Hi, we've got a batch of plants asking for a low tape-guided AGV that drives under their wheeled carts, hooks on and tows them away. They want to stop people pushing carts all day. Plan on 150 a year. I'd like parts plus shop work at about €7,500 each, and I don't want money tied up in tooling.

The carts exist and won't change. They weigh up to 750 kg loaded, on their own castors, with 600 mm clear between the castors. Each has a catcher plate 20 mm thick, underside 400 mm above the floor, with a hole for a 30 mm pin. Expect a 3 kN snatch there now and then. The floor is dry, level indoor concrete, uneven by up to 10 mm, with 50 mm magnetic tape already laid in curves down to 1.4 m radius. We need 0.7 m/s, forwards only. Keep it under 520 mm wide and 1.6 m long so it fits the carts and the parking bays, and under 200 kg for the service hoist.

It has to last an 8-hour shift: roughly a third towing, a third running empty, a third waiting. The plants have 24 V chargers. People walk everywhere, so work to ISO 3691-4. Staff must be able to push an idle one aside by hand without fuss. And if one dies under a cart with a flat battery, one person with a simple hand tool has to get the cart off and the vehicle out of the way.

---

**What the cart asks for**

The cart's castors carry the 750 kg, so the vehicle only pulls. Taking 150 kg for the vehicle and 2% rolling resistance, 900 kg needs 177 N to keep rolling. Accelerating at 0.2 m/s² adds 180 N, which makes about 360 N. The catcher takes that force about 410 mm above the floor, and it tries to tip and heel a narrow body.

Everything fixed must pass below 400 mm. I put the deck at 350 mm. The highest fixed point is the hatch's lifting post at 386 mm.

**Sprung wheels that steer themselves**

Drive wheels bolted to the frame would share a 10 mm uneven floor with four support wheels, and would lose their grip whenever they stood in a dip. So the two driven wheels sit in a cradle of their own. It rocks ±3° and slides 15 mm down and 18 mm up.

A single driven wheel with a steering motor would also work, but it needs two unlike motors with unlike electronics, and one of them must give the whole pull. Two wheels 260 mm apart can turn the unit by their difference in speed: 207 N each way × 0.26 m gives 54 N m. The cradle therefore hangs on a free swivel, 880 mm ahead of the rear axle. A 1.4 m curve needs asin(880/1400) = 39°.

Two springs of 3.66 N/mm, pressed in by 66 mm, give 483 N. With the unit's own weight about 755 N rests on the tyres. At a friction of 0.6 that is 453 N of grip, and 387 N with the unit fully down, still above 360 N. A profile rail guides the slide, because 413 N at the floor, 249 mm below the carriage, tips it with 103 N m.

**Fitting two motors between the wheels**

A 200 W gearmotor with its brake is 168 mm long. Two in line need 336 mm, and there are 220 mm between the tyres. They lie staggered fore and aft of the axle instead, each driving its wheel by a chain over two equal 17-tooth sprockets.

At 100 rpm a 150 mm wheel runs at 0.785 m/s. After chain loss each wheel gets 15.5 N m, or 413 N for the pair. The chain pulls with 16 N m / 25.9 mm = 617 N on a shaft good for 800 N. The teeth sit inboard, close to the gearhead. On a very grippy floor peak torque would take the chain's pull past 800 N, so the drives' peak current is limited to 13 A. That gives 20 N m at the shaft and a pull of 772 N.

**Keeping a narrow body upright**

The rocking cradle gives no roll support. The rear wheels therefore stand as wide as the skins allow, at ±198 mm. The front castors stand at ±150 mm. A 75 mm castor sweeps out to 218 mm, inside the skin at 223 mm; a 100 mm wheel with the same trail would reach 230 mm.

In a curve the pin heels the body with 0.88/0.62 × 0.41 m = 0.58 m × pull × the sine of the swivel angle. At full pull and 39° that is 150 N m. A 150 kg vehicle, with about two thirds of its remaining weight at the rear, resists 0.198 × 490 + 0.15 × 225 = 131 N m. That holds on a level floor: a 10 mm hump under the drive wheels puts 73 N more on the springs and leaves about 118 N m. A limit of 207 N / sine would still heel the body with 120 N m. From 25° on the controller therefore lowers the pull, driving or slowing, to 176 N / sine, which holds the heeling to 102 N m. At 39° this leaves 280 N, or 217 N forwards, 40 N more than rolling takes.

Closing brakes heel the body too. With the whole 453 N of grip they would do so with 195 N m at the swivel's 48° limit. The gearmotors' brakes therefore give only 8.7 N m at the shaft, which with the chains' friction makes 240 N for the pair, and 240 N × sin 48° × 0.58 m = 103 N m.

**The tow pin**

A 42CrMo4 pin of 30 mm slides in two bronze bushes and rises 80 mm to 433 mm, 13 mm above the catcher plate. With 3 kN at 410 mm, bending at the upper bush is 3000 × 68 / 2640 = 77 MPa.

A motor that pushed the pin up would stall under a missed catcher. So a spring raises it, and a worm gearmotor's crank only presses it down. At mid-stroke the crank needs (80 − 19) N × 40 mm = 2.4 N m of its rated 9; the rest is for friction while the cart still leans on the pin.

**Moving it by hand**

A self-locking 1500 N actuator and a 1:1 lever raise the drive unit 13 mm. At the top this takes 577 N for the springs and 272 N of weight, 849 N in all. The braked wheels are then clear, and the vehicle rolls on its support wheels.

With a flat battery, a 6 mm key through the side skin turns an arm that draws the pin down and stays 12° past dead centre. The cart rolls off. The same key, through a slot in the deck, turns an M8 jack screw: 28 mm of travel at 1.25 mm pitch is 22 turns.

**Energy and stopping**

The shift averages (250 + 75 + 35) / 3 = 120 W, or 40 Ah at 24 V. Lithium would save weight that the 200 kg limit doesn't need saved, so the cost aim chooses two sealed 12 V, 65 Ah lead batteries, 42 kg together.

One safety scanner looks forwards, which is enough for one-way travel. It drops two contactors in series and the brakes close. With a 170 kg vehicle the brakes' 240 N stop the coupled 920 kg from 0.785 m/s in 1.18 m, plus 0.12 m of reaction and 0.1 m of allowance. That makes 1.40 m, inside the 1.5 m field.

**Making 150 a year without tools**

The frame is S235 plate, laser cut, folded where needed, and welded. Tabs enter slots 0.4 mm larger, so the frame locates itself. Skins are 1.9 mm DC01, folded and powder coated, with bend reliefs at the flange ends. Pressed skins or a cast frame would need the tooling that the brief rules out.

Spindle, axles and pin are turned, with their seats ground. The carrier is milled from 6061, because bearing seat, spring pockets and carriage seat must agree in one piece. Motors, wheels, castors, bearings, chains, actuator, scanner and controls are bought.

**Cables, assembly and service**

Two 11 mm motor cables and the tape sensor's lead run down the swivel's hollow spindle. The motor cables have half a metre free to twist and part at a coupling. They run along one rail, and most signals along the other.

The frame is welded first and gets its wheels and guard. The pin unit and drive unit are built on the bench and bolted under the cross bars. Electrics, batteries, skins and lid follow. For service the vehicle is hoisted by four M10 eyes onto a raised stand, and the drive unit comes out whole. Stand, chocks and lift table are a service kit that each plant gets with its first vehicle. The four support wheels rest on the stand, the rear pair is chocked, and the table goes under the drive unit before it is unbolted: with the unit gone, the batteries would pull a hung frame's tail down. The stand is 600 mm high, so that the unit, 356 mm high with its springs out, passes under the skirts and leaves 264 mm for the lowered table. Each side skin comes off sideways by itself.

**Check against the brief**

- Towing 750 kg: the motors' 413 N meet the 360 N. Grip isn't shown: 387 N at full droop is only 7% more, on a guessed friction of 0.6 and rolling resistance of 2%. Both are to be tested; if they fall short, the acceleration must come down. The play of the catcher's hole has to be asked: the pin's chamfer forgives 2 mm.
- 3 kN snatch: to be tested. The pin sees 77 MPa and the cross bars about 190 MPa, below the 235 MPa yield.
- Speed: met on straights, 0.785 against 0.7 m/s. Missed in curves under 880/sin 15° = 3.4 m, where the scanner's fields allow 0.3 m/s: faster side fields must be worked out, or the plants asked. The 1.4 m curve: the swivel reaches its 39°, but a start there with reduced pull isn't shown. On a 10 mm hump the body resists about 118 N m, against 102 N m from the pull and 103 N m from closing brakes. The 1.5 m field has to be tested with the easiest-running cart, and a start from rest in the curve with the hardest-running one, as only 40 N are to spare there. The castors' trail and the braking's shift of weight still have to come off the 118 N m. If that or the start fails, the rear wheels must stand wider, within the 520 mm.
- Size: met, 466 of 520 mm wide and 1,436 of 1,600 mm long, with 14 mm under the catcher, of which a 10 mm hump leaves 4.
- Mass: 150 kg is the design estimate; adding up the units gives nearer 170 kg. Both pass, and it is to be weighed.
- Uneven floor: to be tested. The drive wheels follow it with 15 mm of droop, and there are 20 mm of ground clearance, but the four support wheels are not sprung, so one of them may lift; if the body then rocks, the castors need a rocking beam with end stops, as they must still help against heeling. The tape sensor, 20 mm up, is to be tested on the same humps.
- Shift: met by calculation, 40 of 65 Ah, or of the 52 left at 80% with age. Towing without a break, I expect about five hours.
- 24 V charging: met for chargers of up to 20 A, whose leads need 4 and 6 mm plugs; what the plants have is still to be asked. ISO 3691-4: to be assessed before release, with the stop's performance level and the carts' width, as the fields suit 900 mm at most.
- Pushing aside and freeing with a flat battery: both provided for. The key's effort is to be tested, and so is the 13 mm of lift on the worst floor, where 3 mm are left.
- Cost: not costed; quotes and shop times must be summed against the €7,500 first. Lead batteries, laser-cut plate, one scanner and two like gearmotors serve it.

The pin's spring makes its full stroke at every hitch and reaches about 820 MPa. It is shot-peened, and its life is to be tested.

design.py (build123d, millimetres) builds the pieces and their assembly, and ends with product, the parts list, where each made piece names the folder of its shop programs. Its other words: bodies: what moves as one, the first standing still; joins: how the copies of a body hold; joints: a tree, each at 0 in the pose drawn; stops: copies that meet at the end of a range; loops: pins that close a linkage; couples: gears, screws, belts and cables; followers: pushed along until they touch; rolls: how it runs on the floor; springs: their two ends; cables: drawn only; order: each copy with the way it comes from, and how far; show: about six seconds of the product at work; along: threaded on before the wire is fixed; yearly: how many are made in a year; spec: the ratings, loads, sizes and flows of such a product; drives: what moves each axis. Part 1 of 5:

FILE: design.py
"""Tape-guided tunnel AGV. The nose lies at y = 0 and faces -y; x runs across, z up from the floor."""
import math

from build123d import *


# Sheet and plate gauges, and the inside radius of their bends
LEGEND, THIN, SKIN, LIGHT, FRAME, CHEEK, HEAVY, WALL, BAR = 0.91, 1.52, 1.9, 3.04, 4.76, 6.35, 7.94, 9.53, 12.7
BEND_R = {THIN: 2, SKIN: 2, LIGHT: 3.2, FRAME: 5, CHEEK: 8, HEAVY: 10}
RELIEF = 3  # width of a bend relief
TAB_PLAY = 0.4  # a slot is this much larger than its tab
CLEAR = {3: 3.4, 4: 4.5, 5: 5.5, 6: 6.6, 8: 9, 10: 11}  # ISO 273 clearance holes
LOOSE = {4: 5.5, 5: 6.6}  # holes where a cover meets bent or welded work
PITCH = {3: 0.5, 4: 0.7, 5: 0.8, 6: 1, 8: 1.25, 10: 1.5, 16: 2}  # ISO 261 coarse threads
CLINCH = {4: (5.4, 7.9), 5: (6.4, 8.7)}  # clinch nuts: shank, body
WASHER = {4: (4.3, 9, 0.8), 5: (5.3, 10, 1), 6: (6.4, 12, 1.6), 8: (8.4, 16, 1.6), 16: (17, 30, 3)}  # ISO 7089: bore, outside, thickness
LEAD_IN = 0.5
SEAT_TIGHT = 0.01  # ground bearing seats, k5

# Body
LENGTH, WIDTH, DECK_Z, SKIRT_Z = 1300, 450, 350, 20
LEDGE_Z, LEDGE_Y = 310, 135
NOSE_R, DECK_R = 25, 22
SEAM_GAP = 0.5
NOTCH_W, NOTCH_Z, NOTCH_R = 150, 206, 8
RIM = 22  # flange under the lid and the ledge
RIM_Y, NOSE_RIM_X = 163, 174
LEDGE_LIP_Y, LEDGE_LIP_W, LEDGE_LIP_H = 143, 426, 18
SIDE_X = WIDTH / 2
INNER_X = SIDE_X - SKIN
RIM_Z, NOSE_RIM_Z = DECK_Z - SKIN, LEDGE_Z - SKIN

# Screws that show
SCREW_IN = 12  # from the lid's edge
NOSE_SCREWS = [(x, z) for x in (-154, 154) for z in (158, 269)]
SIDE_SCREWS = [(46, 152), (182, 245), (182, 320), (338, 152), (657, 172), (657, 320), (1225, 320), (1250, 152)]
REAR_SCREWS = [(x, z) for x in (-140, 140) for z in (165, 320)]
LID_SCREW_YS = (255, 465, 790, 1115)
LID_SCREWS = [(s * (SIDE_X - SCREW_IN), y) for s in (1, -1) for y in LID_SCREW_YS] + [(0, LENGTH - SCREW_IN)]
LEDGE_SCREWS = [(x, SCREW_IN + 1) for x in (-162, -14, 14, 162)]

# Deck
HATCH_W, HATCH_L, HATCH_Y = 164, 112, 234
HATCH_OPENING, HATCH_OPENING_Y = (110, 74), 225
HATCH_SCREWS = [(-68, 197), (68, 197), (-45, 273), (45, 273)]
HATCH_HOLES, HATCH_HOLE = [(-44, 197), (44, 197), (0, 273)], 9
SOUNDER_Y, GRIP_Y = 208, 238
GRIP_D, GRIP_H, GRIP_HEAD, GRIP_HEAD_H = 9, 34, 13, 5
GRIP_THREAD, GRIP_PLATE_D = 15, 30  # M6 and the plate under the hatch
SLITS, SLIT = [(-152, 298), (152, 298)], (66, 3)
DECK_SLOTS, DECK_SLOT = [(0, 306), (36, 306)], (18, 9)
DECK_HOLES, DECK_HOLE = [(x, y) for x in (178, 196) for y in (1062, 1088)] + [(-198, 1197), (-90, 272), (90, 272)], 6
PANE_AT, PANE = (142, 449), (76, 74)
PANE_T, PANE_LAP = 3, 7
MID_SLIT_Y, MID_SLIT_XS, MID_SLIT, MID_SCREW_PITCH, MID_SCREW = 678, (-130, 0, 130), (60, 3), (36, 28), (0, 733)
BEARER, BEARER_TONGUE = (330, 44), 24
RIB_YS, RIB_L, RIB_W, RIB_H, RIB_FLANGE = (377, 800, 965, 1130), 400, 30, 19, 12

# Sides
STRIP_Z, STRIP_H, STRIP_T, STRIP_END = 278, 28, 8, 25
LONG_STRIP_Y, LONG_STRIP = 36, 614
SHORT_STRIP_Y, SHORT_STRIP = 1090, 196
LONG_STRIP_HOLES = [STRIP_END, LONG_STRIP / 2, LONG_STRIP - STRIP_END]
SHORT_STRIP_HOLES = [STRIP_END, SHORT_STRIP / 2, SHORT_STRIP - STRIP_END]
STRIP_SCREWS = [(LONG_STRIP_Y + y, STRIP_Z) for y in LONG_STRIP_HOLES] + [(SHORT_STRIP_Y + y, STRIP_Z) for y in SHORT_STRIP_HOLES]
WINDOW_AT, WINDOW = (544, 235), (100, 42)
SOCKETS, SOCKET_HOLE = [(879, 299), (917, 299)], 15

# Ledge
PANEL_Y, PANEL_L = 76, 92
DISPLAY_X, DISPLAY_W, DISPLAY_T = -57, 118, 5
DISPLAY_CUT = (106, 80)
PLATE, STOP_RING = (240, 100), (40, 0.5)
BUTTON_HOLE = 22.3  # IEC 60947-5-1
STOP_AT, KEY_AT, BUTTONS_AT = (54, 100), (40, 54), [(80, 54), (96, 98)]
BEACONS_AT, BEACON_D, BEACON_H = [(-180, 68), (180, 68)], 64, 22
BEACON_RIBS = [(6, 22), (11, 22), (16, 22), (29.3, 13), (30, 10)]  # radius and height of the grooves between them
PLATE_Z = LEDGE_Z + LEGEND

# Guard, scanner and tower
GUARD_W, GUARD_LOW, GUARD_TOP = 144, 48, 202
BEAM_Z, BEAM_H, BEAM_IN = 86, 32, 30  # notches that let the beam out sideways
CABLE_PORT_Z, CABLE_PORT = 182, (66, 28)
GUARD_BOLTS = [(-48, 162), (48, 162), (-30, 122), (30, 122)]
HOOP_D, HOOP_R, HOOP_Y = 12, 64, -63
HOOP_LOW, HOOP_MID, HOOP_TOP = 57, 129, 193
HALF_HOOP_ANGLE = 72
GUARD_Y = SKIN - CHEEK  # the guard plate's front
HOOP_LEG = GUARD_Y - HOOP_Y
TOWER_Y, TOWER_D = -39, 40
TOWER_FOOT, TOWER_BODY, TOWER_LENS, TOWER_CAP = 12, 74, 32, 19
TOWER_HOLE, TOWER_HOLE_ZS, TOWER_HOLE_TURN = 3, (32, 44), 30
TOWER_BRACKET_Y, TOWER_BRACKET_L, TOWER_BRACKET_H = -34, 52, 21
TOWER_SCREW_YS = (-20, -48)
TOWER_Z = HOOP_TOP + HOOP_D / 2 + LIGHT + 5
SCANNER_W, SCANNER_BACK, SCANNER_TOP, SCANNER_WAIST, SCANNER_LOW = 102, 50, 172, 116, 58
SCANNER_HEAD, SCANNER_NECK = 88, 68
SCANNER_MOUNT_Z, SCANNER_MOUNT_H, SCANNER_MOUNT_L = 150, 26, 50
SCANNER_SCREW_YS, SCANNER_MOUNT_SCREW_X = (-26, -44), 20

# Welded frame
RAIL_X = INNER_X - FRAME  # the rails' inner faces
REAR_Y = LENGTH - SKIN
BAR_Z, BAR_W, BAR_TAB = 328, 44, 16  # underside, width, width of the tab at each end
BAR_YS = (168, 526, 694)
BAR_TAB_Y = -10
BRIDGE_BOLT_X, PIN_BOLT_X = 150, 30
EYE_X = 184  # with the lid off, the vehicle is hoisted by DIN 580 M10 eyes in the first and last bar
RAIL_TOP = BAR_Z + BAR
RAIL_OUTLINE = [(28, 88), (140, 88), (175, 142), (560, 142), (600, 132), (690, 132), (715, 24), (1027, 24), (1050, 112), (REAR_Y, 112), (REAR_Y, RAIL_TOP), (146, RAIL_TOP), (146, 300), (28, 300)]
RAIL_WINDOWS = [((335, 215), (230, 80)), ((870, 210), (260, 90)), ((870, 103), (260, 74)), ((1130, 200), (190, 108))]
TAB = 40
NOSE_TOP, NOSE_X, NOSE_SHELF_Y, NOSE_TAB_Y = 290, 197, 130, 85
STAY_END, STAY_TAB_Y, STAY_TAB = 80, 45, 20
PARTITION_TOP, PARTITION_X, PARTITION_LIP_Y = 296, 198, 143  # it hangs between the rails, just over the nose shelf's rear edge; the trunks pass beside its top
PARTITION_FLANGE_Y, PARTITION_FLANGE_ZS, PARTITION_SCREWS = 106, (125, 262), [(115, 140), (115, 247)]
CORD_GRIP, CORD_GRIP_BARB, CORD_GRIP_Z = (4, 10, 6, 13, 3), 0.4, 275  # bore, outside, length, flange, its thickness
TRAY_Z, TRAY_WALL_Z, TRAY_L, TRAY_WINDOW = 35, 125, 296, (124, 210)
SHELF_Y, SHELF_TAB_YS = 1040, (1090, 1240)
REAR_WINDOW = (220, 90)
VENT_AT, VENT, VENT_PITCH, VENT_COUNT = (-40, 240), (60, 6), (70, 14), (3, 5)
ISOLATOR_AT, ISOLATOR_HOLE, ISOLATOR_NECK, BAYONET_DEPTH = (178, 272), 58, 11, 7.5
ISOLATOR_SUNK, ISOLATOR_WELL, ISOLATOR_BRACKET, ISOLATOR_SCREWS = 24, 66, (120, 44), 106

# Support wheels
CASTOR_X, CASTOR_Y, CASTOR_H, CASTOR_D, CASTOR_TRAIL = 150, 75, 100, 75, 30
CASTOR_PLATE, CASTOR_HOLES = (67, 77), (51.5, 61.5)
REAR_X, REAR_AXLE_Y, REAR_H, REAR_D, REAR_W = 198, 1230, 125, 100, 30
REAR_SLEEVE, REAR_BOLT_L = (10.2, 18, 34), 55  # the sleeve in the wheel's bearings: bore, outside, length
REAR_LEG_X, REAR_LEG_W, REAR_LEG_R, REAR_LEG_TAB = REAR_X - REAR_SLEEVE[2] / 2 - HEAVY / 2, 96, 17, 30
FORK_T = 2.5


def corners(at, size):
    return [(at[0] + a * size[0] / 2, at[1] + b * size[1] / 2) for a in (-1, 1) for b in (-1, 1)]


CASTOR_BOLTS = [p for s in (1, -1) for p in corners((s * CASTOR_X, CASTOR_Y), CASTOR_HOLES)]
BEARER_SCREWS = [p for x in MID_SLIT_XS for p in corners((x, MID_SLIT_Y), MID_SCREW_PITCH)]

# Drive unit. Its sizes count from the swivel axis, for the +x side; the other side is turned half round.
SWIVEL_Y, SWIVEL, ROCK, DROOP, BUMP = 350, 90, 3, 15, 18
TRACK, WHEEL_D, WHEEL_W, WHEEL_HUB = 260, 150, 40, 42
AXLE_Z, AXLE_D, AXLE_HEAD, AXLE_THREAD = WHEEL_D / 2, 20, 6, 25
WHEEL_BEARING = (20, 47, 14)  # 6204
CHEEK_X, CHEEK_LOW, CHEEK_TOP, CHEEK_BACK, CHEEK_NOSE = 60, 26, 145, 50, 195
HUB_D, HUB_FLANGE, HUB_PCD, HUB_LIP = 58, 86, 72, 40
HUB_X, HUB_FLANGE_X, HUB_END = 10, CHEEK_X + CHEEK, 74
BEARING_GAP, SPACER_D = 22, 26
BEARING_XS = (HUB_X + 4, HUB_X + 4 + WHEEL_BEARING[2] + BEARING_GAP)
HUB_CLIP_X = BEARING_XS[1] + WHEEL_BEARING[2]
HUB_CLIP = (49.5, 1.85, 1.75)  # DIN 472 47: groove, its width, ring
# The teeth lie inboard: 16 N m pull the chain with 620 N, 26 from the gearhead's face.
# The chain runs between the motor's screws, and all four lie outside the tyre: a straight key reaches them with chain, guard and wheel on.
CHAIN_PITCH, TEETH, LINKS, ROLLER = 9.525, 17, 40, 6.35  # ISO 606 06B-1
SPROCKET_L, MOTOR_SPROCKET_L, SPROCKET_T, SPROCKET_HUB, SPROCKET_OD, SPROCKET_SCREW_Z = 26, 20, 5.3, 40, 55, 10
WHEEL_X = TRACK / 2
SPROCKET_X = WHEEL_X - WHEEL_HUB / 2 - SPROCKET_L
CHAIN_X = SPROCKET_X + SPROCKET_T / 2
AXLE_SHOULDER = WHEEL_X + WHEEL_HUB / 2 - 1
AXLE_KEYS = [(SPROCKET_X + SPROCKET_L / 2, 20), (WHEEL_X, 32)]  # DIN 6885 6 x 6: middle, length
KEY_W, KEY_DEPTH, KEYWAY_DEPTH = 6, 3.5, 2.8
MOTOR_Y = (LINKS - TEETH) * CHAIN_PITCH / 2
MOTOR_SQUARE, MOTOR_BOLTS, MOTOR_PILOT, MOTOR_SHAFT, MOTOR_SHAFT_L = 90, 73.5, 40, 18, 42
GEARHEAD_L, MOTOR_L, BRAKE_L, BRAKE_D = 62, 70, 36, 76
MOTOR_PLUG, MOTOR_PLUG_AT = (22, 40, 30), 110  # high, wide, long; behind the flange
SLACKEN, TAKE_UP = 2, 4  # the motor's slots take up 2% of chain wear
TENSIONER_AT, TENSIONER_L = (-40, 58), 30  # an M6 screw in each cross wall pushes a motor away from its axle
GUARD_X, GUARD_ZS, GUARD_YS, GUARD_LIP = 105.5, (24, 126), (-157, CHEEK_BACK), 38
GUARD_GAP, GUARD_KEY_SLOT = 4, 8  # at the corners of the flap; width of the slots for the key and the oil can
GUARD_END_GAP, GUARD_END_TAB = 1.5, 30  # the plate that closes the guard's rear: its gap to the guard, and its tab
GUARD_SCREWS = [(-125, 137.5), (-60, 137.5)]
WALL_Y, WALL_LOW, WALL_SHOULDER, WALL_TAB = 32, 45, 126, (106, 122)
ROCKER_Z, ROCKER_D, ROCKER_BUSH = 122, 16, (16, 22, 16, 28, 3)  # bore, outside, length, flange, its thickness
ROCKER_CLIP = (15.2, 1.1, 1)  # DIN 471 16
ROCKER_PLAY = 0.3  # at each side, for the welded cradle
ROCKER_CLIP_Y = WALL_Y - ROCKER_BUSH[4] + ROCKER_BUSH[2] + ROCKER_PLAY
ROCKER_END = ROCKER_CLIP_Y + 3.4

# Swivel
SWIVEL_BEARING, SWIVEL_GAP = (40, 80, 18), 12  # 6208
CARRIER_Z, CARRIER_H, CARRIER_LIP = 186, 64, 70
CARRIER_TOP = CARRIER_Z + CARRIER_H
CARRIER_X, CARRIER_Y, CARRIER_WAIST, CARRIER_END, CARRIER_R = 120, 64, 44, 24, 10
CARRIER_WALL_Y, CARRIER_WALL_TOP = 46, 281
SWIVEL_ZS = (CARRIER_Z + 8, CARRIER_Z + 8 + SWIVEL_BEARING[2] + SWIVEL_GAP)
SWIVEL_SEAT = SWIVEL_ZS[1] + SWIVEL_BEARING[2]
SWIVEL_CLIP = (83.5, 2.65, 2.5)  # DIN 472 80
FOOT_D, FOOT_TOP, SHOULDER_D = 70, 183, 50
FOOT_FLAT = WALL_Y - ROCKER_BUSH[4] - ROCKER_PLAY
FOOT_Z = round(ROCKER_Z - (ROCKER_Z - AXLE_Z - HUB_D / 2 - FOOT_D / 2 * math.sin(math.radians(ROCK))) / math.cos(math.radians(ROCK)), 2)
CABLE_BUSH = (26, 30, 14, 34, 2)  # one lines the bore's mouth and one each port
SPINDLE_BORE, SPINDLE_BORE_Z, PORT_Z = CABLE_BUSH[1], 146, 164
RING_D, RING_W, RING_HUB, RING_H, RING_GAP, RING_RECESS = 81.5, 10, 56, 18, 0.2, (86, 1)  # magnetic ring of the angle sensor
READER, READER_HOLES, READER_SINK, READER_THREAD = (35, 25, 10), (28, 17), 3.2, 12  # its holes: apart, and from its face
READER_Y = -RING_D / 2 - RING_GAP
SPINDLE_NUT_Z, SPINDLE_NUT_H = SWIVEL_SEAT + RING_H, 11
SPINDLE_TOP = SPINDLE_NUT_Z + SPINDLE_NUT_H + 2
FINGER_Z, FINGER_L, FINGER_IN = 174, 40, 14  # the dowel that meets the buffers
BUFFER_D, BUFFER_H, BUFFER_Y = 18, 15, 50

# Suspension and lift
# A size 25 profile rail with a long carriage, good for 570 N m, guides the carrier. The rated pull of 413 N at the floor tips it with 103 N m.
GUIDE_L, GUIDE_RAIL, GUIDE_WAIST, GUIDE_PITCH, GUIDE_THREAD, GUIDE_H, GUIDE_GAP = 140, (23, 22), 16.6, 60, 12, 36, 5.5
CARRIAGE, CARRIAGE_BODY, CARRIAGE_HOLES, CARRIAGE_THREAD = (78.6, 70, 14), (104.6, 47), (45, 57), 18
GUIDE_SEAT, GUIDE_PLAY = 2, 0.2  # rail and carriage lie in grooves so deep, and so much wider
CARRIAGE_Y, CARRIAGE_Z = CARRIER_Y - GUIDE_SEAT, 249
BLOCK_W, BLOCK_T, BLOCK_BOLTS, BLOCK_THREAD = 56, 42, (36, 24), 20
BRIDGE_Z = BAR_Z - HEAVY
GUIDE_Y, GUIDE_Z = CARRIAGE_Y + GUIDE_H, BRIDGE_Z - GUIDE_L / 2
SPRING_D, SPRING_WIRE, SPRING_COILS, SPRING_FREE, SPRING_POCKET, SPRING_Z = 42, 4, 13, 164, 44, 222
SPRING_L = BRIDGE_Z - SPRING_Z
POST_X, POST_D, POST_L = 70, 30, SPRING_L - BUMP
# A 6 mm key through a slot in the deck turns the jack screw: 22 turns draw the braked wheels off the floor.
JACK_AT, JACK_L, JACK_THREAD, JACK_SEAT_Z = DECK_SLOTS[1], 90, 24, 303
JACK_CUP = (16, 22, 28, 10, 4, 3)  # bore, outside, flange, hole, floor, the flange's thickness
DOWEL_D, DOWEL_L, DOWEL_IN, DOWEL_Z = 12, 32, 16, 230
DOWEL_SEAT, BUFFER_X = DOWEL_D - 0.03, -(DOWEL_D + BUFFER_D) / 2
LEVER_ARM, LEVER_D, LEVER_FLAT, TOE_HALF = 80, 25, 10.5, 12
LEVER_Y, LEVER_Z = SWIVEL_Y - LEVER_ARM, DOWEL_Z - DOWEL_D / 2 - TOE_HALF
TOE_X, LEVER_BOSS = CARRIER_X + 4, 44
LEVER_BUSH, LEVER_THREAD = (10, 16, 10, 22, 3), 16
LEG_X, LEG_W = 190, 76  # inner face and width of the bridge's legs
LEVER_END = LEG_X - LEVER_BUSH[4] - 0.5
BRIDGE_X, BRIDGE_HOLE, BRIDGE_BAY, BRIDGE_BAY_YS = 177, 64, 216, (-70, 150)  # width of both bays, and where each begins
ACTUATOR_X, ACTUATOR_Z, ACTUATOR_IN, ACTUATOR_STROKE = 160, LEVER_Z + LEVER_ARM, 135, 30
LIFT = 13  # the actuator's end switch trips 4.6 short of the posts
ACTUATOR_OUT = ACTUATOR_STROKE - LIFT
ACTUATOR_Y = LEVER_Y + ACTUATOR_IN + ACTUATOR_OUT
FORK_GAP, FORK_PIN, FORK_PIN_L, LUG_R, LUG_TAB = 22, 6, 35, 11, 16
FORK_XS = (ACTUATOR_X - FORK_GAP / 2 - FRAME, ACTUATOR_X + FORK_GAP / 2)

# Tape sensor
SENSOR_AT, SENSOR_SIZE, SENSOR_Z, SENSOR_H, SENSOR_FLOOR = (-25, -177), (154, 34), 20, 25, 6
SENSOR_POCKET = (136, 27)
SENSOR_BOARD, BOARD_T = (133, 24), 1.6
HALL_PITCH, HALL_Y, CODE_XS = 12.5, -8, (-82.5, -70)
HALL_XS = [k * HALL_PITCH for k in range(-3, 4)]
SENSOR_BOARD_SCREWS = [(-61, 5.5), (61, 5.5)]
SENSOR_LID_SCREWS = [(-72.5, -9), (-72.5, 9), (71.5, -11), (71.5, 11)]
SENSOR_PORT, SENSOR_PORT_D, SENSOR_PLUG_H, SENSOR_THREAD = (42, 0), 12, 44, 11
BOARD_PLUG_AT = (26, 4.5)
SENSOR_TAB_TOP, SENSOR_SCREW_ZS = 100, (66, 88)

# Tow pin
PIN_Y, PIN_D, PIN_TOP, PIN_PLAY = 610, 30, DECK_Z + 3, 0.04
PIN_STROKE = 80  # raised, it stands 47 above the hatch's grip
PIN_HOUSING_D, PIN_FLANGE, PIN_FLANGE_T, PIN_PCD, PIN_HOUSING_Z = 50, 84, 8, 68, 259
PIN_BUSH, UPPER_BUSH, PIN_CHAMFER = (30, 38, 30, 46, 4), (30, 35, 30, 0, 0), 2
WIPER_GROOVE, WIPER_RIM, WIPER_LAND = (38, 5), (35.5, 2), (31, 2)  # ISO 6195 A: bore and height of the groove, of the rim that keeps the wiper in, and of the land under it
WIPER_Z = PIN_TOP - PIN_CHAMFER - WIPER_RIM[1] - WIPER_GROOVE[1]
UPPER_BUSH_TOP = WIPER_Z - WIPER_LAND[1]
PIN_LOW = PIN_HOUSING_Z - PIN_BUSH[4] - PIN_STROKE  # the collar's top with the pin down
PIN_PLATE = (150, 212)
PIN_WALL_X, PIN_WALL_W, PIN_WALL_LOW, PIN_WALL_HIGH, PIN_WALL_NECK, PIN_FOOT_W, PIN_FOOT_X = 56, 152, 156, 272, 100, 48, -20
CRANK_R, CRANK_T, CRANK_HUB, CRANK_BOSS, CROSS_PIN = PIN_STROKE / 2, 12, 13, 12, (4, 24)
CRANK_ROLLER = (8, 22, 7)  # 608
CRANK_X = PIN_WALL_X - 1  # its back
CRANK_Z = PIN_LOW + CRANK_ROLLER[1] / 2 + CRANK_R
FLAG_Y, FLAG_W = 60, 10
PROBE_L, PROBE_GAP = 45, 2  # M12 x 1 inductive switches
PIN_SWITCH_ZS = (PIN_LOW - CHEEK / 2, PIN_LOW - CHEEK / 2 + PIN_STROKE)
TAIL_D, TAIL_BORE, TAIL_L, TAIL_SCREW = 16, 11, 134, 160
# The spring presses with 112 N, and with 48 N at the top, against 19 N of weight. It makes its full stroke at every hitch, and is shot-peened.
PIN_SPRING_D, PIN_SPRING_WIRE, PIN_SPRING_COILS, PIN_SPRING_FREE, PIN_SPRING_L = 26, 2.1, 18, 195, 56
PIN_FOOT_Z = PIN_LOW - CHEEK - PIN_SPRING_L
# With 150 N of the cart left on the pin, the crank needs 8 N m; with 360 N, 14 N m.
WORM_SHAFT, WORM_PILOT, WORM_CASE, WORM_CAN, WORM_OFF, WORM_AXIS = 12, 20, (82, 48), (60, 135), 31, 32
WORM_HOLES = [(25.4 * math.cos(math.radians(a)), 25.4 * math.sin(math.radians(a))) for a in (0, 120, 240)]

# Hand release of the pin
# A 6 mm key through the -x skin turns it clockwise, with about 9 N m. Its peg comes over the top and draws the collar's shoe down, wherever the motor's crank stands,
# and stays past dead centre against the stop. Turned back, it lies on the same stop by its weight, clear of the shoe.
RELEASE_AT, RELEASE_THROW, RELEASE_PAST, RELEASE_HOLE = (657, 150), 46, 12, 12
RELEASE_Y = RELEASE_AT[0] - PIN_Y
RELEASE_D, RELEASE_JOURNAL, RELEASE_PLAY = 14, 12, 0.5
RELEASE_SOCKET, RELEASE_PILOT = (6.1, 8), (6.2, 13)  # across and deep
RELEASE_PEG, RELEASE_STOP, RELEASE_STOP_R = (12, 24), (8, 16), 34
SHOE_LEG_X, SHOE_END, SHOE_YS, SHOE_Z = -35, -67, (-5, RELEASE_Y + 15), RELEASE_AT[1] - RELEASE_THROW - RELEASE_PEG[0] / 2
RELEASE_X = SHOE_END - 2 - WALL  # the arm's back
RELEASE_SPAN = math.degrees(math.asin((CRANK_HUB + RELEASE_STOP[0] / 2) / RELEASE_STOP_R))  # from the arm to the stop that it lies on
RELEASE_STOP_AT = Vector(0, -RELEASE_STOP_R).rotate(Axis.Z, RELEASE_PAST + RELEASE_SPAN)
HANGER_X, HANGER_W, HANGER_TAB, HANGER_EAR = RELEASE_X - RELEASE_PLAY - FRAME, 36, 20, (60, 60)

# Batteries and electrics
BATTERY, BATTERY_Y, BATTERY_X = (170, 260, 210), 871, 85.25
BATTERY_R, LOCATOR_W, LOCATOR_ARM, LOCATOR_GAP = 6, 10, 40, 2.5
BATTERY_Z = TRAY_Z + FRAME
BATTERY_TOP = BATTERY_Z + BATTERY[2]
POLE_Y = 105
STRAP_ROD_X, STRAP_W, STRAP_H = 186, 44, 20
SHELF_Z = REAR_H + FRAME
STANDOFF_H = 30
GEAR_Z = SHELF_Z + STANDOFF_H + SKIN  # top of the electrical plate
GEAR_PLATE, GEAR_PLATE_Y = (410, 274), 1145
GEAR_STANDOFFS = [(-48, 1052), (48, 1052), (-100, 1274), (100, 1274)]
DRIVES_AT, DRIVE = [(170, 1085), (98, 1085)], (64, 130, 50)
CONTACTORS_AT, CONTACTOR = [(22, 1060), (-22, 1060)], (38, 76, 62)
FUSE_AT, FUSE = (0, 1135), (84, 24, 26)
CHARGE_AT, CHARGE = (-156, 1151), (84, 30, 36)
DIODE_AT, DIODE = (-78, 1151), (60, 30, 24)
RELAY_BOARD_AT, RELAY_BOARD, RELAY_HOLES = (-130, 1085), (120, 90), (110, 80)
RELAY_BOARD_Z = GEAR_Z - SKIN + 10
DIN_Y, DIN_L, DIN_SCREW_XS = 1218, 390, (-185, 0, 185)  # EN 60715 rail, 35 x 7.5
MODULES = {"Controller": (-130, 130, 70), "Safety controller": (-34, 60, 85), "Radio": (14.5, 35, 75), "Converter": (53, 40, 80), "Fuse terminals": (111, 74, 55),
           "Speed monitor": (171.5, 45, 50)}  # x, width, height
BOX, BOX_SCREWS, PORT_PITCH, PORT_H = (150, 50, 20), 138, 24, 12
HOLDER_YS, HOLDER_Z, HOLDER_LOOP = (400, 790, 950), 263, (13, 48)
BRIDGE_HOLDER_AT, PIN_HOLDER_Y = (-110, 320), 514  # under the bridge and the pin plate, holders keep the leads above the swivelling drive unit
COUPLING_AT, COUPLING, COUPLING_PITCH, COUPLING_SCREWS = (680, 281), (60, 52, 28), 26, 66
RELAY_PORTS = {"supply": (-40, 36), "safety": (-20, 36), "commands": (24, 36), "side": (0, -36)}
RELAY_PLUG_H = 10
MODULE_PITCH, MODULE_ROWS = 7.5, 70
NOSE_BOX_Y = 92
ANTENNA_D, ANTENNA_H, ANTENNA_SCREWS = 40, 13, 50
ANTENNA_AT = (136, 466)


# ---------------------------------------------------------------- Helpers
UP, DOWN, RIGHT, LEFT, BACK, FORE = (0, 0, 1), (0, 0, -1), (1, 0, 0), (-1, 0, 0), (0, 1, 0), (0, -1, 0)
ON = (Align.CENTER, Align.CENTER, Align.MIN)
UNDER = (Align.CENTER, Align.CENTER, Align.MAX)
CUT = Mode.SUBTRACT


def facing(at, z, x=None):
    """A place whose z axis points along z."""
    return Plane(origin=at, x_dir=x, z_dir=z).location


def outline(points, r=0, plane=Plane.XY):
    """A closed outline with all corners rounded to r."""
    with BuildSketch(plane) as sketch:
        with BuildLine():
            Polyline(*points, close=True)
        make_face()
        if r:
            fillet(sketch.vertices(), r)
    return sketch.sketch


def folded(points, t, plane, r=None):
    """The section of a folded sheet: points are the corners of its middle line."""
    points, r = [Vector(*p) for p in points], r or BEND_R[t]
    ways = [(b - a).normalized() for a, b in zip(points, points[1:])]
    normals = [Vector(-w.Y, w.X) for w in ways]
    shifts = [normals[0], *(a + b for a, b in zip(normals, normals[1:])), normals[-1]]
    left, right = ([p + s * side * t / 2 for p, s in zip(points, shifts)] for side in (1, -1))
    with BuildSketch(plane) as sketch:
        with BuildLine():
            Polyline(*left, *right[::-1], close=True)
        make_face()
        for k, (a, b) in enumerate(zip(ways, ways[1:]), 1):
            inside, outside = (left[k], right[k]) if a.cross(b).Z > 0 else (right[k], left[k])
            fillet(sketch.vertices().sort_by_distance(inside)[0], r)
            fillet(sketch.vertices().sort_by_distance(outside)[0], r + t)
    return sketch.sketch


def half_section(points):
    """Half of a round piece's section, from (diameter, z) points, to revolve about z."""
    return outline([(d / 2, z) for d, z in points], plane=Plane.XZ)


def drill_point(d):
    return d / 2 / math.tan(math.radians(59))


def blind_thread(m, depth):
    """(diameter, depth) along a blind tapped hole: thread, three pitches of core hole, drill point."""
    core, floor = round(m - PITCH[m], 1), depth + 3 * PITCH[m]
    return [(m, 0), (m, depth), (core, depth), (core, floor), (0, floor + drill_point(core))]


def tapped_hole(m, depth):
    with BuildPart() as hole:
        revolve(half_section([(0, 0), *((d, -z) for d, z in blind_thread(m, depth))]), Axis.Z)
    return hole.part


# ---------------------------------------------------------------- Standard parts
def shank(m, length, start=0):
    tip = min(0.12 * m, 0.6)
    return [(m, -start), (m, tip - length), (m - 2 * tip, -length), (0, -length)]


def make_button_screw(m, length):  # ISO 7380
    head, key, high = {3: 5.7, 4: 7.6, 5: 9.5, 6: 10.5}[m], {3: 2, 4: 2.5, 5: 3, 6: 4}[m], 0.55 * m
    with BuildPart() as screw:
        with BuildSketch(Plane.XZ):
            with BuildLine():
                Polyline((head / 2, 0.15 * high), (head / 2, 0), *((d / 2, z) for d, z in shank(m, length)), (0, high), (0.62 * key, high))
                RadiusArc((0.62 * key, high), (head / 2, 0.15 * high), 0.6 * head)
            make_face()
        revolve(axis=Axis.Z)
        with BuildSketch(Plane.XY.offset(high)):
            RegularPolygon(key / 2, 6, major_radius=False)
        extrude(amount=-0.6 * high, mode=CUT)
    return screw.part


def make_skin_screw():  # ISO 7380-2, M5 x 8
    with BuildPart() as screw:
        add(make_button_screw(5, 8))
        Cylinder(5.9, 1, align=ON)
    return screw.part


def make_cap_screw(m, length):  # ISO 4762
    head, key = {3: (5.5, 2.5), 4: (7, 3), 5: (8.5, 4), 6: (10, 5), 8: (13, 6), 10: (16, 8)}[m]
    with BuildPart() as screw:
        revolve(half_section([(0, m), (head - 0.2 * m, m), (head, 0.9 * m), (head, 0), *shank(m, length)]), Axis.Z)
        with BuildSketch(Plane.XY.offset(m)):
            RegularPolygon(key / 2, 6, major_radius=False)
        extrude(amount=-0.55 * m, mode=CUT)
    return screw.part


def make_countersunk_screw(m, length):  # ISO 10642
    with BuildPart() as screw:
        revolve(half_section([(0, 0), (2.24 * m, 0), *shank(m, length, 0.62 * m)]), Axis.Z)
        with BuildSketch():
            RegularPolygon({5: 3, 6: 4}[m] / 2, 6, major_radius=False)
        extrude(amount=-0.4 * m, mode=CUT)
    return screw.part


def make_set_screw(m, length):  # ISO 4026
    with BuildPart() as screw:
        revolve(half_section([(0, 0), *shank(m, length)]), Axis.Z)
        with BuildSketch():
            RegularPolygon(m / 4, 6, major_radius=False)
        extrude(amount=-0.4 * length, mode=CUT)
    return screw.part


def make_shoulder_screw(d, length, m, thread):  # ISO 7379
    head, high, key = {6: (10, 4.5, 3), 10: (16, 7, 5)}[d]
    with BuildPart() as screw:
        revolve(half_section([(0, length + high), (head - 1, length + high), (head, length + high - 0.5), (head, length), (d, length), (d, 0), *shank(m, thread)]), Axis.Z)
        with BuildSketch(Plane.XY.offset(length + high)):
            RegularPolygon(key / 2, 6, major_radius=False)
        extrude(amount=-0.6 * high, mode=CUT)
    return screw.part


def make_nut(m, flats, high, collar=0):  # ISO 4032, 4035; with a collar, ISO 7040
    with BuildPart() as nut:
        with BuildSketch():
            RegularPolygon(flats / 2, 6, major_radius=False)
        extrude(amount=high)
        if collar:
            Cylinder(0.46 * flats, high + collar, align=ON)
        Hole(m / 2)
    return nut.part


def make_ring(bore, outside, high):  # washers, ISO 7089 and 7093
    with BuildPart() as ring:
        Cylinder(outside / 2, high, align=ON)
        Hole(bore / 2)
    return ring.part


def make_clinch_nut(m):
    with BuildPart() as nut:
        Cylinder(CLINCH[m][1] / 2, 2, align=ON)
        Cylinder(CLINCH[m][0] / 2, 0.9, align=UNDER)
        Hole(m / 2)
    return nut.part


def make_panel_nut():  # M22 x 1.5 fixing ring of switches and lamps
    with BuildPart() as nut:
        with BuildSketch():
            Circle(14)
            with PolarLocations(14, 12):
                Circle(1, mode=CUT)
            Circle(11, mode=CUT)
        extrude(amount=-5)
    return nut.part


def make_hex_bolt(m, length):  # ISO 4017
    flats, high = {6: (10, 4), 8: (13, 5.3), 10: (16, 6.4)}[m]
    with BuildPart() as bolt:
        revolve(half_section([(0, 0), *shank(m, length)]), Axis.Z)
        with BuildSketch():
            RegularPolygon(flats / 2, 6, major_radius=False)
        extrude(amount=high)
    return bolt.part


def make_rod(d, length, start=0):  # threaded rod, dowel
    with BuildPart() as rod:
        with Locations((0, 0, start)):
            Cylinder(d / 2, length, align=ON)
        chamfer(rod.edges().filter_by(GeomType.CIRCLE), 0.6)
    return rod.part


def make_standoff():  # M5, male and female
    with BuildPart() as standoff:
        with BuildSketch():
            RegularPolygon(4, 6, major_radius=False)
        extrude(amount=STANDOFF_H)
        Cylinder(2.5, 8, align=UNDER)
        with Locations((0, 0, STANDOFF_H)):
            Cylinder(2.5, 10, align=UNDER, mode=CUT)
    return standoff.part


def race(size):
    """Where a ball bearing's two rings part."""
    return size[0] + 0.32 * (size[1] - size[0])


def make_inner_ring(size):
    return make_ring(size[0], race(size), size[2])


def make_outer_ring(size):
    with BuildPart() as ring:
        Cylinder(size[1] / 2, size[2], align=ON)
        Hole(race(size) / 2 + 0.05)
        with Locations((0, 0, 0), (0, 0, size[2])):  # the seals lie in from the faces
            Cylinder(size[1] / 2 - 0.16 * (size[1] - size[0]), 0.6, mode=CUT)
    return ring.part


def make_bush(size, flanged=True):
    """The flange's underside lies on z = 0."""
    bore, outside, length, flange, t = size
    with BuildPart() as bush:
        with Locations((0, 0, t * flanged)):
            Cylinder(outside / 2, length, align=UNDER)
        chamfer(bush.edges().group_by(Axis.Z)[0], 0.4)
        if flanged:
            Cylinder(flange / 2, t, align=ON)
        Hole(bore / 2)
    return bush.part


def make_circlip(size, width, inside):  # DIN 471 and 472
    groove, _, t = size
    way = -1 if inside else 1
    r = groove / 2
    with BuildPart() as clip:
        with BuildSketch():
            Circle(max(r, r + way * width))
            Circle(min(r, r + way * width), mode=CUT)
            with PolarLocations(r + way * 0.75 * width, 2, -90 - math.degrees(1.5 * width / r), 2 * math.degrees(1.5 * width / r), endpoint=True):
                Circle(0.7 * width)
                Circle(0.28 * width, mode=CUT)
            Rectangle(1.4 * width, groove, align=(Align.CENTER, Align.MAX), mode=CUT)
        extrude(amount=t)
    return clip.part


def make_parallel_key(length):  # DIN 6885 A
    with BuildPart() as key:
        with BuildSketch():
            SlotOverall(length, KEY_W)
        extrude(amount=KEY_W)
    return key.part


def make_sensor_socket():
    """An M12 panel socket with the cable's plug screwed on; its hexagon seats on z = 0."""
    with BuildPart() as socket:
        revolve(half_section([(0, -SENSOR_THREAD), (SENSOR_PORT_D, -SENSOR_THREAD), (SENSOR_PORT_D, 8), (15, 8), (15, 20), (13, 20), (13, SENSOR_PLUG_H - 8), (8, SENSOR_PLUG_H), (0, SENSOR_PLUG_H)]), Axis.Z)
        with BuildSketch():
            RegularPolygon(8.5, 6, major_radius=False)
        extrude(amount=4)
    return socket.part


def make_probe():
    """An M12 x 1 inductive sensor; its face lies on z = 0 and looks to -z."""
    with BuildPart() as probe:
        Cylinder(6, PROBE_L, align=ON)
        Cylinder(4, PROBE_L + 5, align=ON)
    return probe.part


# ---------------------------------------------------------------- Skins
def make_skin(side):
    """One side with half of the nose. Each comes off sideways by itself; they meet behind the tower"""
    fold, x, z = SKIN + BEND_R[SKIN] + 2, side * (SIDE_X - SKIN / 2), RIM_Z - SKIN / 2
    with BuildPart() as skin:
        extrude(folded([(side * SEAM_GAP, SKIN / 2), (x, SKIN / 2), (x, LENGTH)], SKIN, Plane.XY.offset(SKIRT_Z), NOSE_R - SKIN), RIM_Z - SKIRT_Z, UP)
        with BuildSketch(Plane.YZ) as profile:  # the step from ledge to deck
            Polygon((0, SKIRT_Z), (LENGTH, SKIRT_Z), (LENGTH, RIM_Z - fold), (RIM_Y - RELIEF, RIM_Z - fold), (RIM_Y - RELIEF, RIM_Z),
                    (LEDGE_Y + SKIN, RIM_Z), (LEDGE_Y + SKIN, NOSE_RIM_Z), (0, NOSE_RIM_Z), align=None)
            fillet(profile.vertices().sort_by_distance((LEDGE_Y, RIM_Z, 0))[0], DECK_R - SKIN)
        extrude(amount=WIDTH, both=True, mode=Mode.INTERSECT)
        with BuildSketch(Plane.XZ):  # scanner notch, and room for the front flange
            RectangleRounded(NOTCH_W, 2 * NOTCH_Z, NOTCH_R)
            with Locations((0, NOSE_RIM_Z)):
                Rectangle(2 * (NOSE_RIM_X + RELIEF), 2 * fold)
        extrude(amount=-SKIN, mode=CUT)
        extrude(folded([(SKIN / 2, NOSE_RIM_Z - RIM), (SKIN / 2, NOSE_RIM_Z - SKIN / 2), (RIM, NOSE_RIM_Z - SKIN / 2)], SKIN, Plane.YZ.offset(side * SEAM_GAP)),
                NOSE_RIM_X - SEAM_GAP, (side, 0, 0))
        extrude(folded([(x, RIM_Z - RIM), (x, z), (side * (SIDE_X - RIM), z)], SKIN, Plane.XZ.offset(-RIM_Y)), LENGTH - RIM_Y, BACK)
        with Locations(*[facing((side * abs(u), 0, v), FORE) for u, v in NOSE_SCREWS[:2]]):
            Hole(LOOSE[5] / 2, 2 * SKIN)
        with Locations(*[facing((x, y, v), RIGHT) for y, v in SIDE_SCREWS + STRIP_SCREWS]):
            Hole(LOOSE[5] / 2, SKIN)
        with Locations(*[(u, y, z) for u, y in LID_SCREWS if u * side > 0]):
            Hole(CLINCH[5][0] / 2, SKIN)
        with Locations(*[(u, y, NOSE_RIM_Z) for u, y in LEDGE_SCREWS if u * side > 0]):
            Hole(CLINCH[4][0] / 2, 2 * SKIN)
        if side > 0:
            with BuildSketch(Plane.YZ.offset(INNER_X)):
                with Locations(WINDOW_AT):
                    RectangleRounded(*WINDOW, 3)
                with Locations(*SOCKETS):
                    Circle(SOCKET_HOLE / 2)
            extrude(amount=SKIN, mode=CUT)
        else:
            with Locations(facing((x, *RELEASE_AT), RIGHT)):  # for the key of the pin's release
                Hole(RELEASE_HOLE / 2, SKIN)
    return skin.part


def make_rear_skin():
    y, rim_w = LENGTH - SKIN / 2, WIDTH - 2 * (RIM + RELIEF)
    top = RIM_Z - SKIN - BEND_R[SKIN] - 2
    with BuildPart() as skin:
        with BuildSketch(Plane.XZ.offset(-LENGTH)):
            with Locations((0, (SKIRT_Z + top) / 2)):
                Rectangle(2 * INNER_X - SEAM_GAP, top - SKIRT_Z)
            with Locations(*REAR_SCREWS):
                Circle(LOOSE[5] / 2, mode=CUT)
            with Locations(ISOLATOR_AT):
                Circle(ISOLATOR_HOLE / 2, mode=CUT)
            with Locations(VENT_AT), GridLocations(*VENT_PITCH, *VENT_COUNT):
                SlotOverall(*VENT, mode=CUT)
        extrude(amount=SKIN)
        extrude(folded([(y, top), (y, RIM_Z - SKIN / 2), (LENGTH - RIM, RIM_Z - SKIN / 2)], SKIN, Plane.YZ), rim_w / 2, both=True)
        with Locations((*LID_SCREWS[-1], RIM_Z)):
            Hole(CLINCH[5][0] / 2, 2 * SKIN)
    return skin.part


def make_lid():
    y, z = LEDGE_Y + SKIN / 2, DECK_Z - SKIN / 2
    with BuildPart() as lid:
        extrude(folded([(y, LEDGE_Z), (y, z), (LENGTH, z)], SKIN, Plane.YZ, DECK_R - SKIN), SIDE_X, both=True)
        with BuildSketch(Plane.XY.offset(DECK_Z)):
            with Locations(*LID_SCREWS):
                Circle(LOOSE[5] / 2)
            with Locations((0, HATCH_OPENING_Y)):
                RectangleRounded(*HATCH_OPENING, 5)
            with Locations(*HATCH_SCREWS):
                Circle(CLINCH[4][0] / 2)
            with Locations(HATCH_HOLES[-1]):
                Circle(HATCH_HOLE / 2)
            with Locations(*SLITS):
                SlotOverall(*SLIT)
            with Locations(*[(x, MID_SLIT_Y) for x in MID_SLIT_XS]):
                SlotOverall(*MID_SLIT)
            with Locations(*BEARER_SCREWS):
                Circle(CLEAR[3] / 2)
            with Locations(MID_SCREW):
                Circle(CLEAR[5] / 2)
            with Locations(*DECK_SLOTS):
                SlotOverall(*DECK_SLOT)
            with Locations(*DECK_HOLES):
                Circle(DECK_HOLE / 2)
            with Locations(PANE_AT):
                RectangleRounded(*PANE, 3)
            with Locations((0, PIN_Y)):
                Circle(PIN_HOUSING_D / 2 + 1.5)
        extrude(amount=-SKIN, mode=CUT)
    return lid.part


def make_hatch():
    with BuildPart() as hatch:
        with BuildSketch():
            with Locations((0, HATCH_Y)):
                RectangleRounded(HATCH_W, HATCH_L, 4)
            with Locations(*HATCH_SCREWS):
                Circle(CLEAR[4] / 2, mode=CUT)
            with Locations(*HATCH_HOLES):
                Circle(HATCH_HOLE / 2, mode=CUT)
            with Locations((0, SOUNDER_Y)):
                Circle(BUTTON_HOLE / 2, mode=CUT)
            with Locations((0, GRIP_Y)):
                Circle(CLEAR[6] / 2, mode=CUT)
        extrude(amount=SKIN)
    return hatch.part


GRIP_PROFILE = [(4.8, -GRIP_THREAD), (6, 0.6 - GRIP_THREAD), (6, -1.8), (4.6, -1.8), (4.6, 0), (GRIP_D, 0), (GRIP_D, GRIP_H - GRIP_HEAD_H),
                (GRIP_HEAD, GRIP_H - GRIP_HEAD_H), (GRIP_HEAD, GRIP_H - 1), (GRIP_HEAD - 2, GRIP_H)]


def make_grip():
    """The hatch is lifted by it."""
    with BuildPart() as grip:
        revolve(half_section([(0, -GRIP_THREAD), *GRIP_PROFILE, (0, GRIP_H)]), Axis.Z)
    return grip.part


def make_grip_plate():
    return make_ring(CLEAR[6], GRIP_PLATE_D, LIGHT)


def make_lid_rib():
    """A hat, which the lid closes to a box."""
    y, brim, top, low = (RIB_W - SKIN) / 2, RIB_W / 2 + RIB_FLANGE, -SKIN / 2, SKIN / 2 - RIB_H
    with BuildPart() as rib:
        extrude(folded([(-brim, top), (-y, top), (-y, low), (y, low), (y, top), (brim, top)], SKIN, Plane.YZ), RIB_L / 2, both=True)
    return rib.part

def make_lid_bearer():
    """It closes the three middle slits from below, and meets the last cross bar when the lid is trodden on."""
    with BuildPart() as bearer:
        with BuildSketch() as flat:
            with Locations((0, MID_SLIT_Y)):
                Rectangle(*BEARER)
                Rectangle(BEARER_TONGUE, MID_SCREW[1] - MID_SLIT_Y + BEARER_TONGUE / 2, align=(Align.CENTER, Align.MIN))
            fillet(flat.vertices(), 5)
            with Locations(*BEARER_SCREWS):
                Circle(1.5, mode=CUT)  # M3
            with Locations(MID_SCREW):
                Circle(2.5, mode=CUT)  # M5
        extrude(amount=-CHEEK)
    return bearer.part


def make_ledge():
    back, z = LEDGE_Y + SKIN, LEDGE_Z - SKIN / 2
    with BuildPart() as ledge:
        with BuildSketch(Plane.XY.offset(NOSE_RIM_Z)) as plan:
            Rectangle(WIDTH, back, align=(Align.CENTER, Align.MIN))
            fillet(plan.vertices().group_by(Axis.Y)[0], NOSE_R)
            with Locations(*LEDGE_SCREWS):
                Circle(LOOSE[4] / 2, mode=CUT)
            with Locations((DISPLAY_X, PANEL_Y)):
                RectangleRounded(*DISPLAY_CUT, 1, mode=CUT)
            with Locations(STOP_AT, KEY_AT, *BUTTONS_AT, *BEACONS_AT):
                Circle(BUTTON_HOLE / 2, mode=CUT)
        extrude(amount=SKIN)
        extrude(folded([(back, z), (LEDGE_LIP_Y, z), (LEDGE_LIP_Y, LEDGE_Z + LEDGE_LIP_H)], SKIN, Plane.YZ), LEDGE_LIP_W / 2, both=True)
    return ledge.part


def make_switch_plate():
    with BuildPart() as plate:
        with BuildSketch():
            with Locations((0, PANEL_Y)):
                RectangleRounded(*PLATE, 3)
            with Locations((DISPLAY_X, PANEL_Y)):
                RectangleRounded(*DISPLAY_CUT, 1, mode=CUT)
            with Locations(STOP_AT, KEY_AT, *BUTTONS_AT):
                Circle(BUTTON_HOLE / 2, mode=CUT)
        extrude(amount=LEGEND)
    return plate.part


def make_pane(size):
    with BuildPart() as pane:
        with BuildSketch():
            RectangleRounded(size[0] + 2 * PANE_LAP, size[1] + 2 * PANE_LAP, 5)
        extrude(amount=PANE_T)
    return pane.part


def make_strip(length, holes):
    """A rubbing strip along x, its back on z = 0."""
    with BuildPart() as strip:
        Box(length, STRIP_H, STRIP_T, align=(Align.MIN, Align.CENTER, Align.MIN))
        with Locations(*[(x, 0, STRIP_T) for x in holes]):
            CounterSinkHole(CLEAR[5] / 2, 5.6, counter_sink_angle=90)
    return strip.part


# ---------------------------------------------------------------- Guard and scanner
def make_guard_plate():
    with BuildPart() as plate:
        with BuildSketch(Plane.XZ.offset(-SKIN)):
            with Locations((0, (GUARD_LOW + GUARD_TOP) / 2)):
                RectangleRounded(GUARD_W, GUARD_TOP - GUARD_LOW, 4)
            with Locations((-GUARD_W / 2, BEAM_Z), (GUARD_W / 2, BEAM_Z)):
                RectangleRounded(2 * BEAM_IN, BEAM_H, 4, mode=CUT)
            with Locations((0, CABLE_PORT_Z)):
                RectangleRounded(*CABLE_PORT, 6, mode=CUT)
            with Locations(*GUARD_BOLTS, (-SCANNER_MOUNT_SCREW_X, SCANNER_MOUNT_Z), (SCANNER_MOUNT_SCREW_X, SCANNER_MOUNT_Z)):
                Circle(2.5, mode=CUT)  # M5
        extrude(amount=CHEEK)
    return plate.part


def make_hoop(angle=180, tapped=False):
    """A guard bar about the scanner's axis; a whole hoop has a second leg."""
    with BuildPart() as hoop:
        with BuildLine() as path:
            Line((HOOP_R, HOOP_LEG), (HOOP_R, 0))
            CenterArc((0, 0), HOOP_R, 0, -angle)
            if angle == 180:
                Line((-HOOP_R, 0), (-HOOP_R, HOOP_LEG))
        with BuildSketch(Plane((HOOP_R, HOOP_LEG, 0), z_dir=FORE)):
            Circle(HOOP_D / 2)
        sweep(path=path.line)
        if tapped:
            with Locations(*[facing((0, y - HOOP_Y, 0), RIGHT) for y in TOWER_SCREW_YS]):
                Hole(2)  # M4
    return hoop.part


def make_tower_bracket():
    x, z = HOOP_R + HOOP_D / 2 + LIGHT / 2, TOWER_Z - LIGHT / 2
    low = TOWER_Z - TOWER_BRACKET_H
    with BuildPart() as bracket:
        extrude(folded([(-x, low), (-x, z), (x, z), (x, low)], LIGHT, Plane.XZ.offset(-TOWER_BRACKET_Y)), TOWER_BRACKET_L / 2, both=True)
        with Locations((0, TOWER_Y, TOWER_Z)):
            Hole(BUTTON_HOLE / 2)
        with Locations(*[facing((0, y, HOOP_TOP), RIGHT) for y in TOWER_SCREW_YS]):
            Hole(CLEAR[4] / 2)
    return bracket.part


def make_scanner_bracket():
    """The scanner tilts about the rear screws; the front ones clamp it in their slots."""
    x, y = (SCANNER_W + LIGHT) / 2, GUARD_Y - LIGHT / 2
    end = GUARD_Y - SCANNER_MOUNT_L
    with BuildPart() as bracket:
        extrude(folded([(-x, end), (-x, y), (x, y), (x, end)], LIGHT, Plane.XY.offset(SCANNER_MOUNT_Z)), SCANNER_MOUNT_H / 2, both=True)
        with Locations(*[facing((s * SCANNER_MOUNT_SCREW_X, y, SCANNER_MOUNT_Z), FORE) for s in (1, -1)]):
            Hole(CLEAR[5] / 2, LIGHT)
        with BuildSketch(Plane.YZ):
            with Locations((SCANNER_SCREW_YS[0], SCANNER_MOUNT_Z)):
                Circle(CLEAR[5] / 2)
            with Locations((SCANNER_SCREW_YS[1], SCANNER_MOUNT_Z)):
                SlotCenterToCenter(2, CLEAR[5], rotation=90)
        extrude(amount=GUARD_W, both=True, mode=CUT)
    return bracket.part


SCANNER_THREADS = [((s * SCANNER_W / 2, y - HOOP_Y, SCANNER_MOUNT_Z), (s, 0, 0)) for s in (1, -1) for y in SCANNER_SCREW_YS]


def scanner_plan(z):
    with BuildSketch(Plane.XY.offset(z)) as plan:
        Rectangle(SCANNER_W, SCANNER_BACK, align=(Align.CENTER, Align.MIN))
        fillet(plan.vertices().group_by(Axis.Y)[-1], 5)
        Circle(SCANNER_W / 2)
    return plan.sketch


def make_scanner_housing():
    with BuildPart() as housing:
        extrude(scanner_plan(SCANNER_WAIST + 8), SCANNER_TOP - SCANNER_WAIST - 8, UP)
        chamfer(housing.edges().group_by(Axis.Z)[-1], 4)
        with Locations(*[facing(at, way) for at, way in SCANNER_THREADS]):
            Cylinder(2.5, 8, align=UNDER, mode=CUT)  # M5
        with Locations((0, -46, SCANNER_WAIST)):  # recess for the status display
            Box(32, 20, 32, align=ON, mode=CUT)
    return housing.part


def make_scanner_head():
    """The optics hang upside down under the housing."""
    with BuildPart() as head:
        revolve(half_section([(0, SCANNER_LOW), (SCANNER_HEAD - 6, SCANNER_LOW), (SCANNER_HEAD, SCANNER_LOW + 3), (SCANNER_HEAD, SCANNER_LOW + 12),
                              (SCANNER_NECK, SCANNER_WAIST - 12), (SCANNER_HEAD, SCANNER_WAIST - 8), (SCANNER_HEAD, SCANNER_WAIST), (0, SCANNER_WAIST)]), Axis.Z)
        extrude(scanner_plan(SCANNER_WAIST), 8, UP)
        with Locations((0, -44, SCANNER_WAIST - 8)):
            Box(36, 20, 16, align=ON)
    return head.part


def make_scanner_display():
    with BuildPart() as display:
        with Locations((0, -45, SCANNER_WAIST + 8)):
            Box(32, 18, 24, align=ON)
        chamfer(display.faces().sort_by(Axis.Y)[0].edges(), 1.5)
    return display.part


def make_scanner_plug():
    with BuildPart() as plug:
        with BuildSketch(Plane.XY.offset(SCANNER_TOP)):
            with Locations((0, SCANNER_BACK - 18)):
                RectangleRounded(52, 26, 4)
        extrude(amount=16)
        chamfer(plug.edges().group_by(Axis.Z)[-1], 2)
    return plug.part


def make_tower_body():
    r, top = TOWER_D, TOWER_FOOT + TOWER_BODY - 5
    with BuildPart() as body:
        revolve(half_section([(0, -12), (22, -12), (22, 0), (r - 2, 0), (r - 2, TOWER_FOOT - 4), (r - 9, TOWER_FOOT), (r - 9, TOWER_FOOT + 3), (r - 3, TOWER_FOOT + 9),
                              (r - 3, top - 9), (r + 1, top - 6), (r + 1, top), (0, top)]), Axis.Z)
        with PolarLocations(0, 2, TOWER_HOLE_TURN), Locations(*[facing((0, (3 - r) / 2, z), FORE) for z in TOWER_HOLE_ZS]):
            Hole(TOWER_HOLE / 2, 3)
    return body.part


def make_tower_lens():
    with BuildPart() as lens:
        with Locations((0, 0, TOWER_FOOT + TOWER_BODY - 5)):
            Cylinder(TOWER_D / 2, TOWER_LENS, align=ON)
    return lens.part


def make_tower_cap():
    r, z = TOWER_D + 1, TOWER_FOOT + TOWER_BODY + TOWER_LENS - 5
    with BuildPart() as cap:
        revolve(half_section([(0, z), (r, z), (r, z + 9), (r - 6, z + 9), (r - 6, z + 12), (r, z + 12), (r, z + TOWER_CAP - 3), (r - 6, z + TOWER_CAP), (0, z + TOWER_CAP)]), Axis.Z)
    return cap.part


# ---------------------------------------------------------------- Controls and lamps
def make_beacon():
    with BuildPart() as beacon:
        Cylinder(BEACON_D / 2 - 2, BEACON_H, align=ON)
        fillet(beacon.edges().group_by(Axis.Z)[-1], 13)
        with BuildSketch(Plane.XZ):
            with Locations(*BEACON_RIBS):
                Rectangle(1.4, 1.4, rotation=45)
        revolve(axis=Axis.Z, mode=CUT)
        Cylinder(BEACON_D / 2, 7, align=ON)
        Cylinder(11, 14, align=UNDER)  # M22 stem
    return beacon.part


def make_display_case():
    with BuildPart() as case:
        with BuildSketch():
            RectangleRounded(DISPLAY_W, PANEL_L, 3)
        extrude(amount=DISPLAY_T)
        chamfer(case.edges().group_by(Axis.Z)[-1], 1)
        with Locations((0, 4, DISPLAY_T)):
            Box(DISPLAY_W - 26, PANEL_L - 32, 1.5, align=UNDER, mode=CUT)
        with BuildSketch():
            RectangleRounded(DISPLAY_CUT[0] - 0.6, DISPLAY_CUT[1] - 0.6, 2)
        extrude(amount=-34)
        with Locations((0, 0, -34)):  # supply and data socket
            Box(30, 12, 6, align=UNDER)
    return case.part


def make_display_screen():
    with BuildPart() as screen:
        with Locations((0, 4, DISPLAY_T - 1.5)):
            Box(DISPLAY_W - 26, PANEL_L - 32, 1, align=ON)
    return screen.part


def make_display_clamp():
    with BuildPart() as clamp:
        with BuildSketch(Plane.XY.offset(-SKIN - LEGEND)):
            RectangleRounded(DISPLAY_W, PANEL_L, 3)
            RectangleRounded(DISPLAY_CUT[0] - 0.6, DISPLAY_CUT[1] - 0.6, 2, mode=CUT)
        extrude(amount=-8)
    return clamp.part


def make_switch_barrel(high, bore, deep):
    """The bezel and M22 barrel of a panel switch."""
    with BuildPart() as barrel:
        Cylinder(14.75, high, align=ON)
        chamfer(barrel.edges().group_by(Axis.Z)[-1], 1.5)
        Cylinder(11, 18, align=UNDER)
        with Locations((0, 0, high)):
            Cylinder(bore / 2 + 0.15, deep, align=UNDER, mode=CUT)
    return barrel.part


def make_contact_block(count):
    with BuildPart() as block:
        with BuildSketch(Plane.XY.offset(-14)):
            RectangleRounded(30, 30, 2)
        extrude(amount=-10)
        with Locations((0, 0, -14)):
            Cylinder(11, 4, align=UNDER, mode=CUT)
        with Locations((0, 0, -24)), GridLocations(10, 0, count, 1):
            Box(9.6, 38, 24, align=UNDER)
        with Locations((0, 0, -48)), GridLocations(10, 28, count, 2):
            Cylinder(3.2, 3, align=ON, mode=CUT)  # terminal screws
    return block.part


def make_stop_head():
    with BuildPart() as head:
        revolve(half_section([(0, 10), (18, 10), (18, 17), (23, 17), (24, 22), (30, 29), (30, 33), (25, 35), (0, 35)]), Axis.Z)
    return head.part


def make_key():
    with BuildPart() as key:
        with Locations((0, 0, 2)):
            Cylinder(9.5, 17, align=ON)
        with Locations((0, 0, 19)):
            Box(2.4, 8, 8, align=ON)
        with BuildSketch(Plane.YZ):
            with Locations((0, 37)):
                RectangleRounded(24, 24, 8)
            with Locations((0, 43)):
                Circle(2.5, mode=CUT)
        extrude(amount=2.5, both=True)
    return key.part


def make_push_button():
    with BuildPart() as button:
        with Locations((0, 0, 5)):
            Cylinder(11.25, 7, align=ON)
        fillet(button.edges().group_by(Axis.Z)[-1], 0.8)
    return button.part


def make_sounder():
    with BuildPart() as sounder:
        Cylinder(14, 1.5, align=ON)
        Cylinder(11, 32, align=UNDER)  # M22
        with Locations((0, 0, 1.5)), PolarLocations(6, 6):
            Cylinder(1.5, 4, align=UNDER, mode=CUT)
    return sounder.part
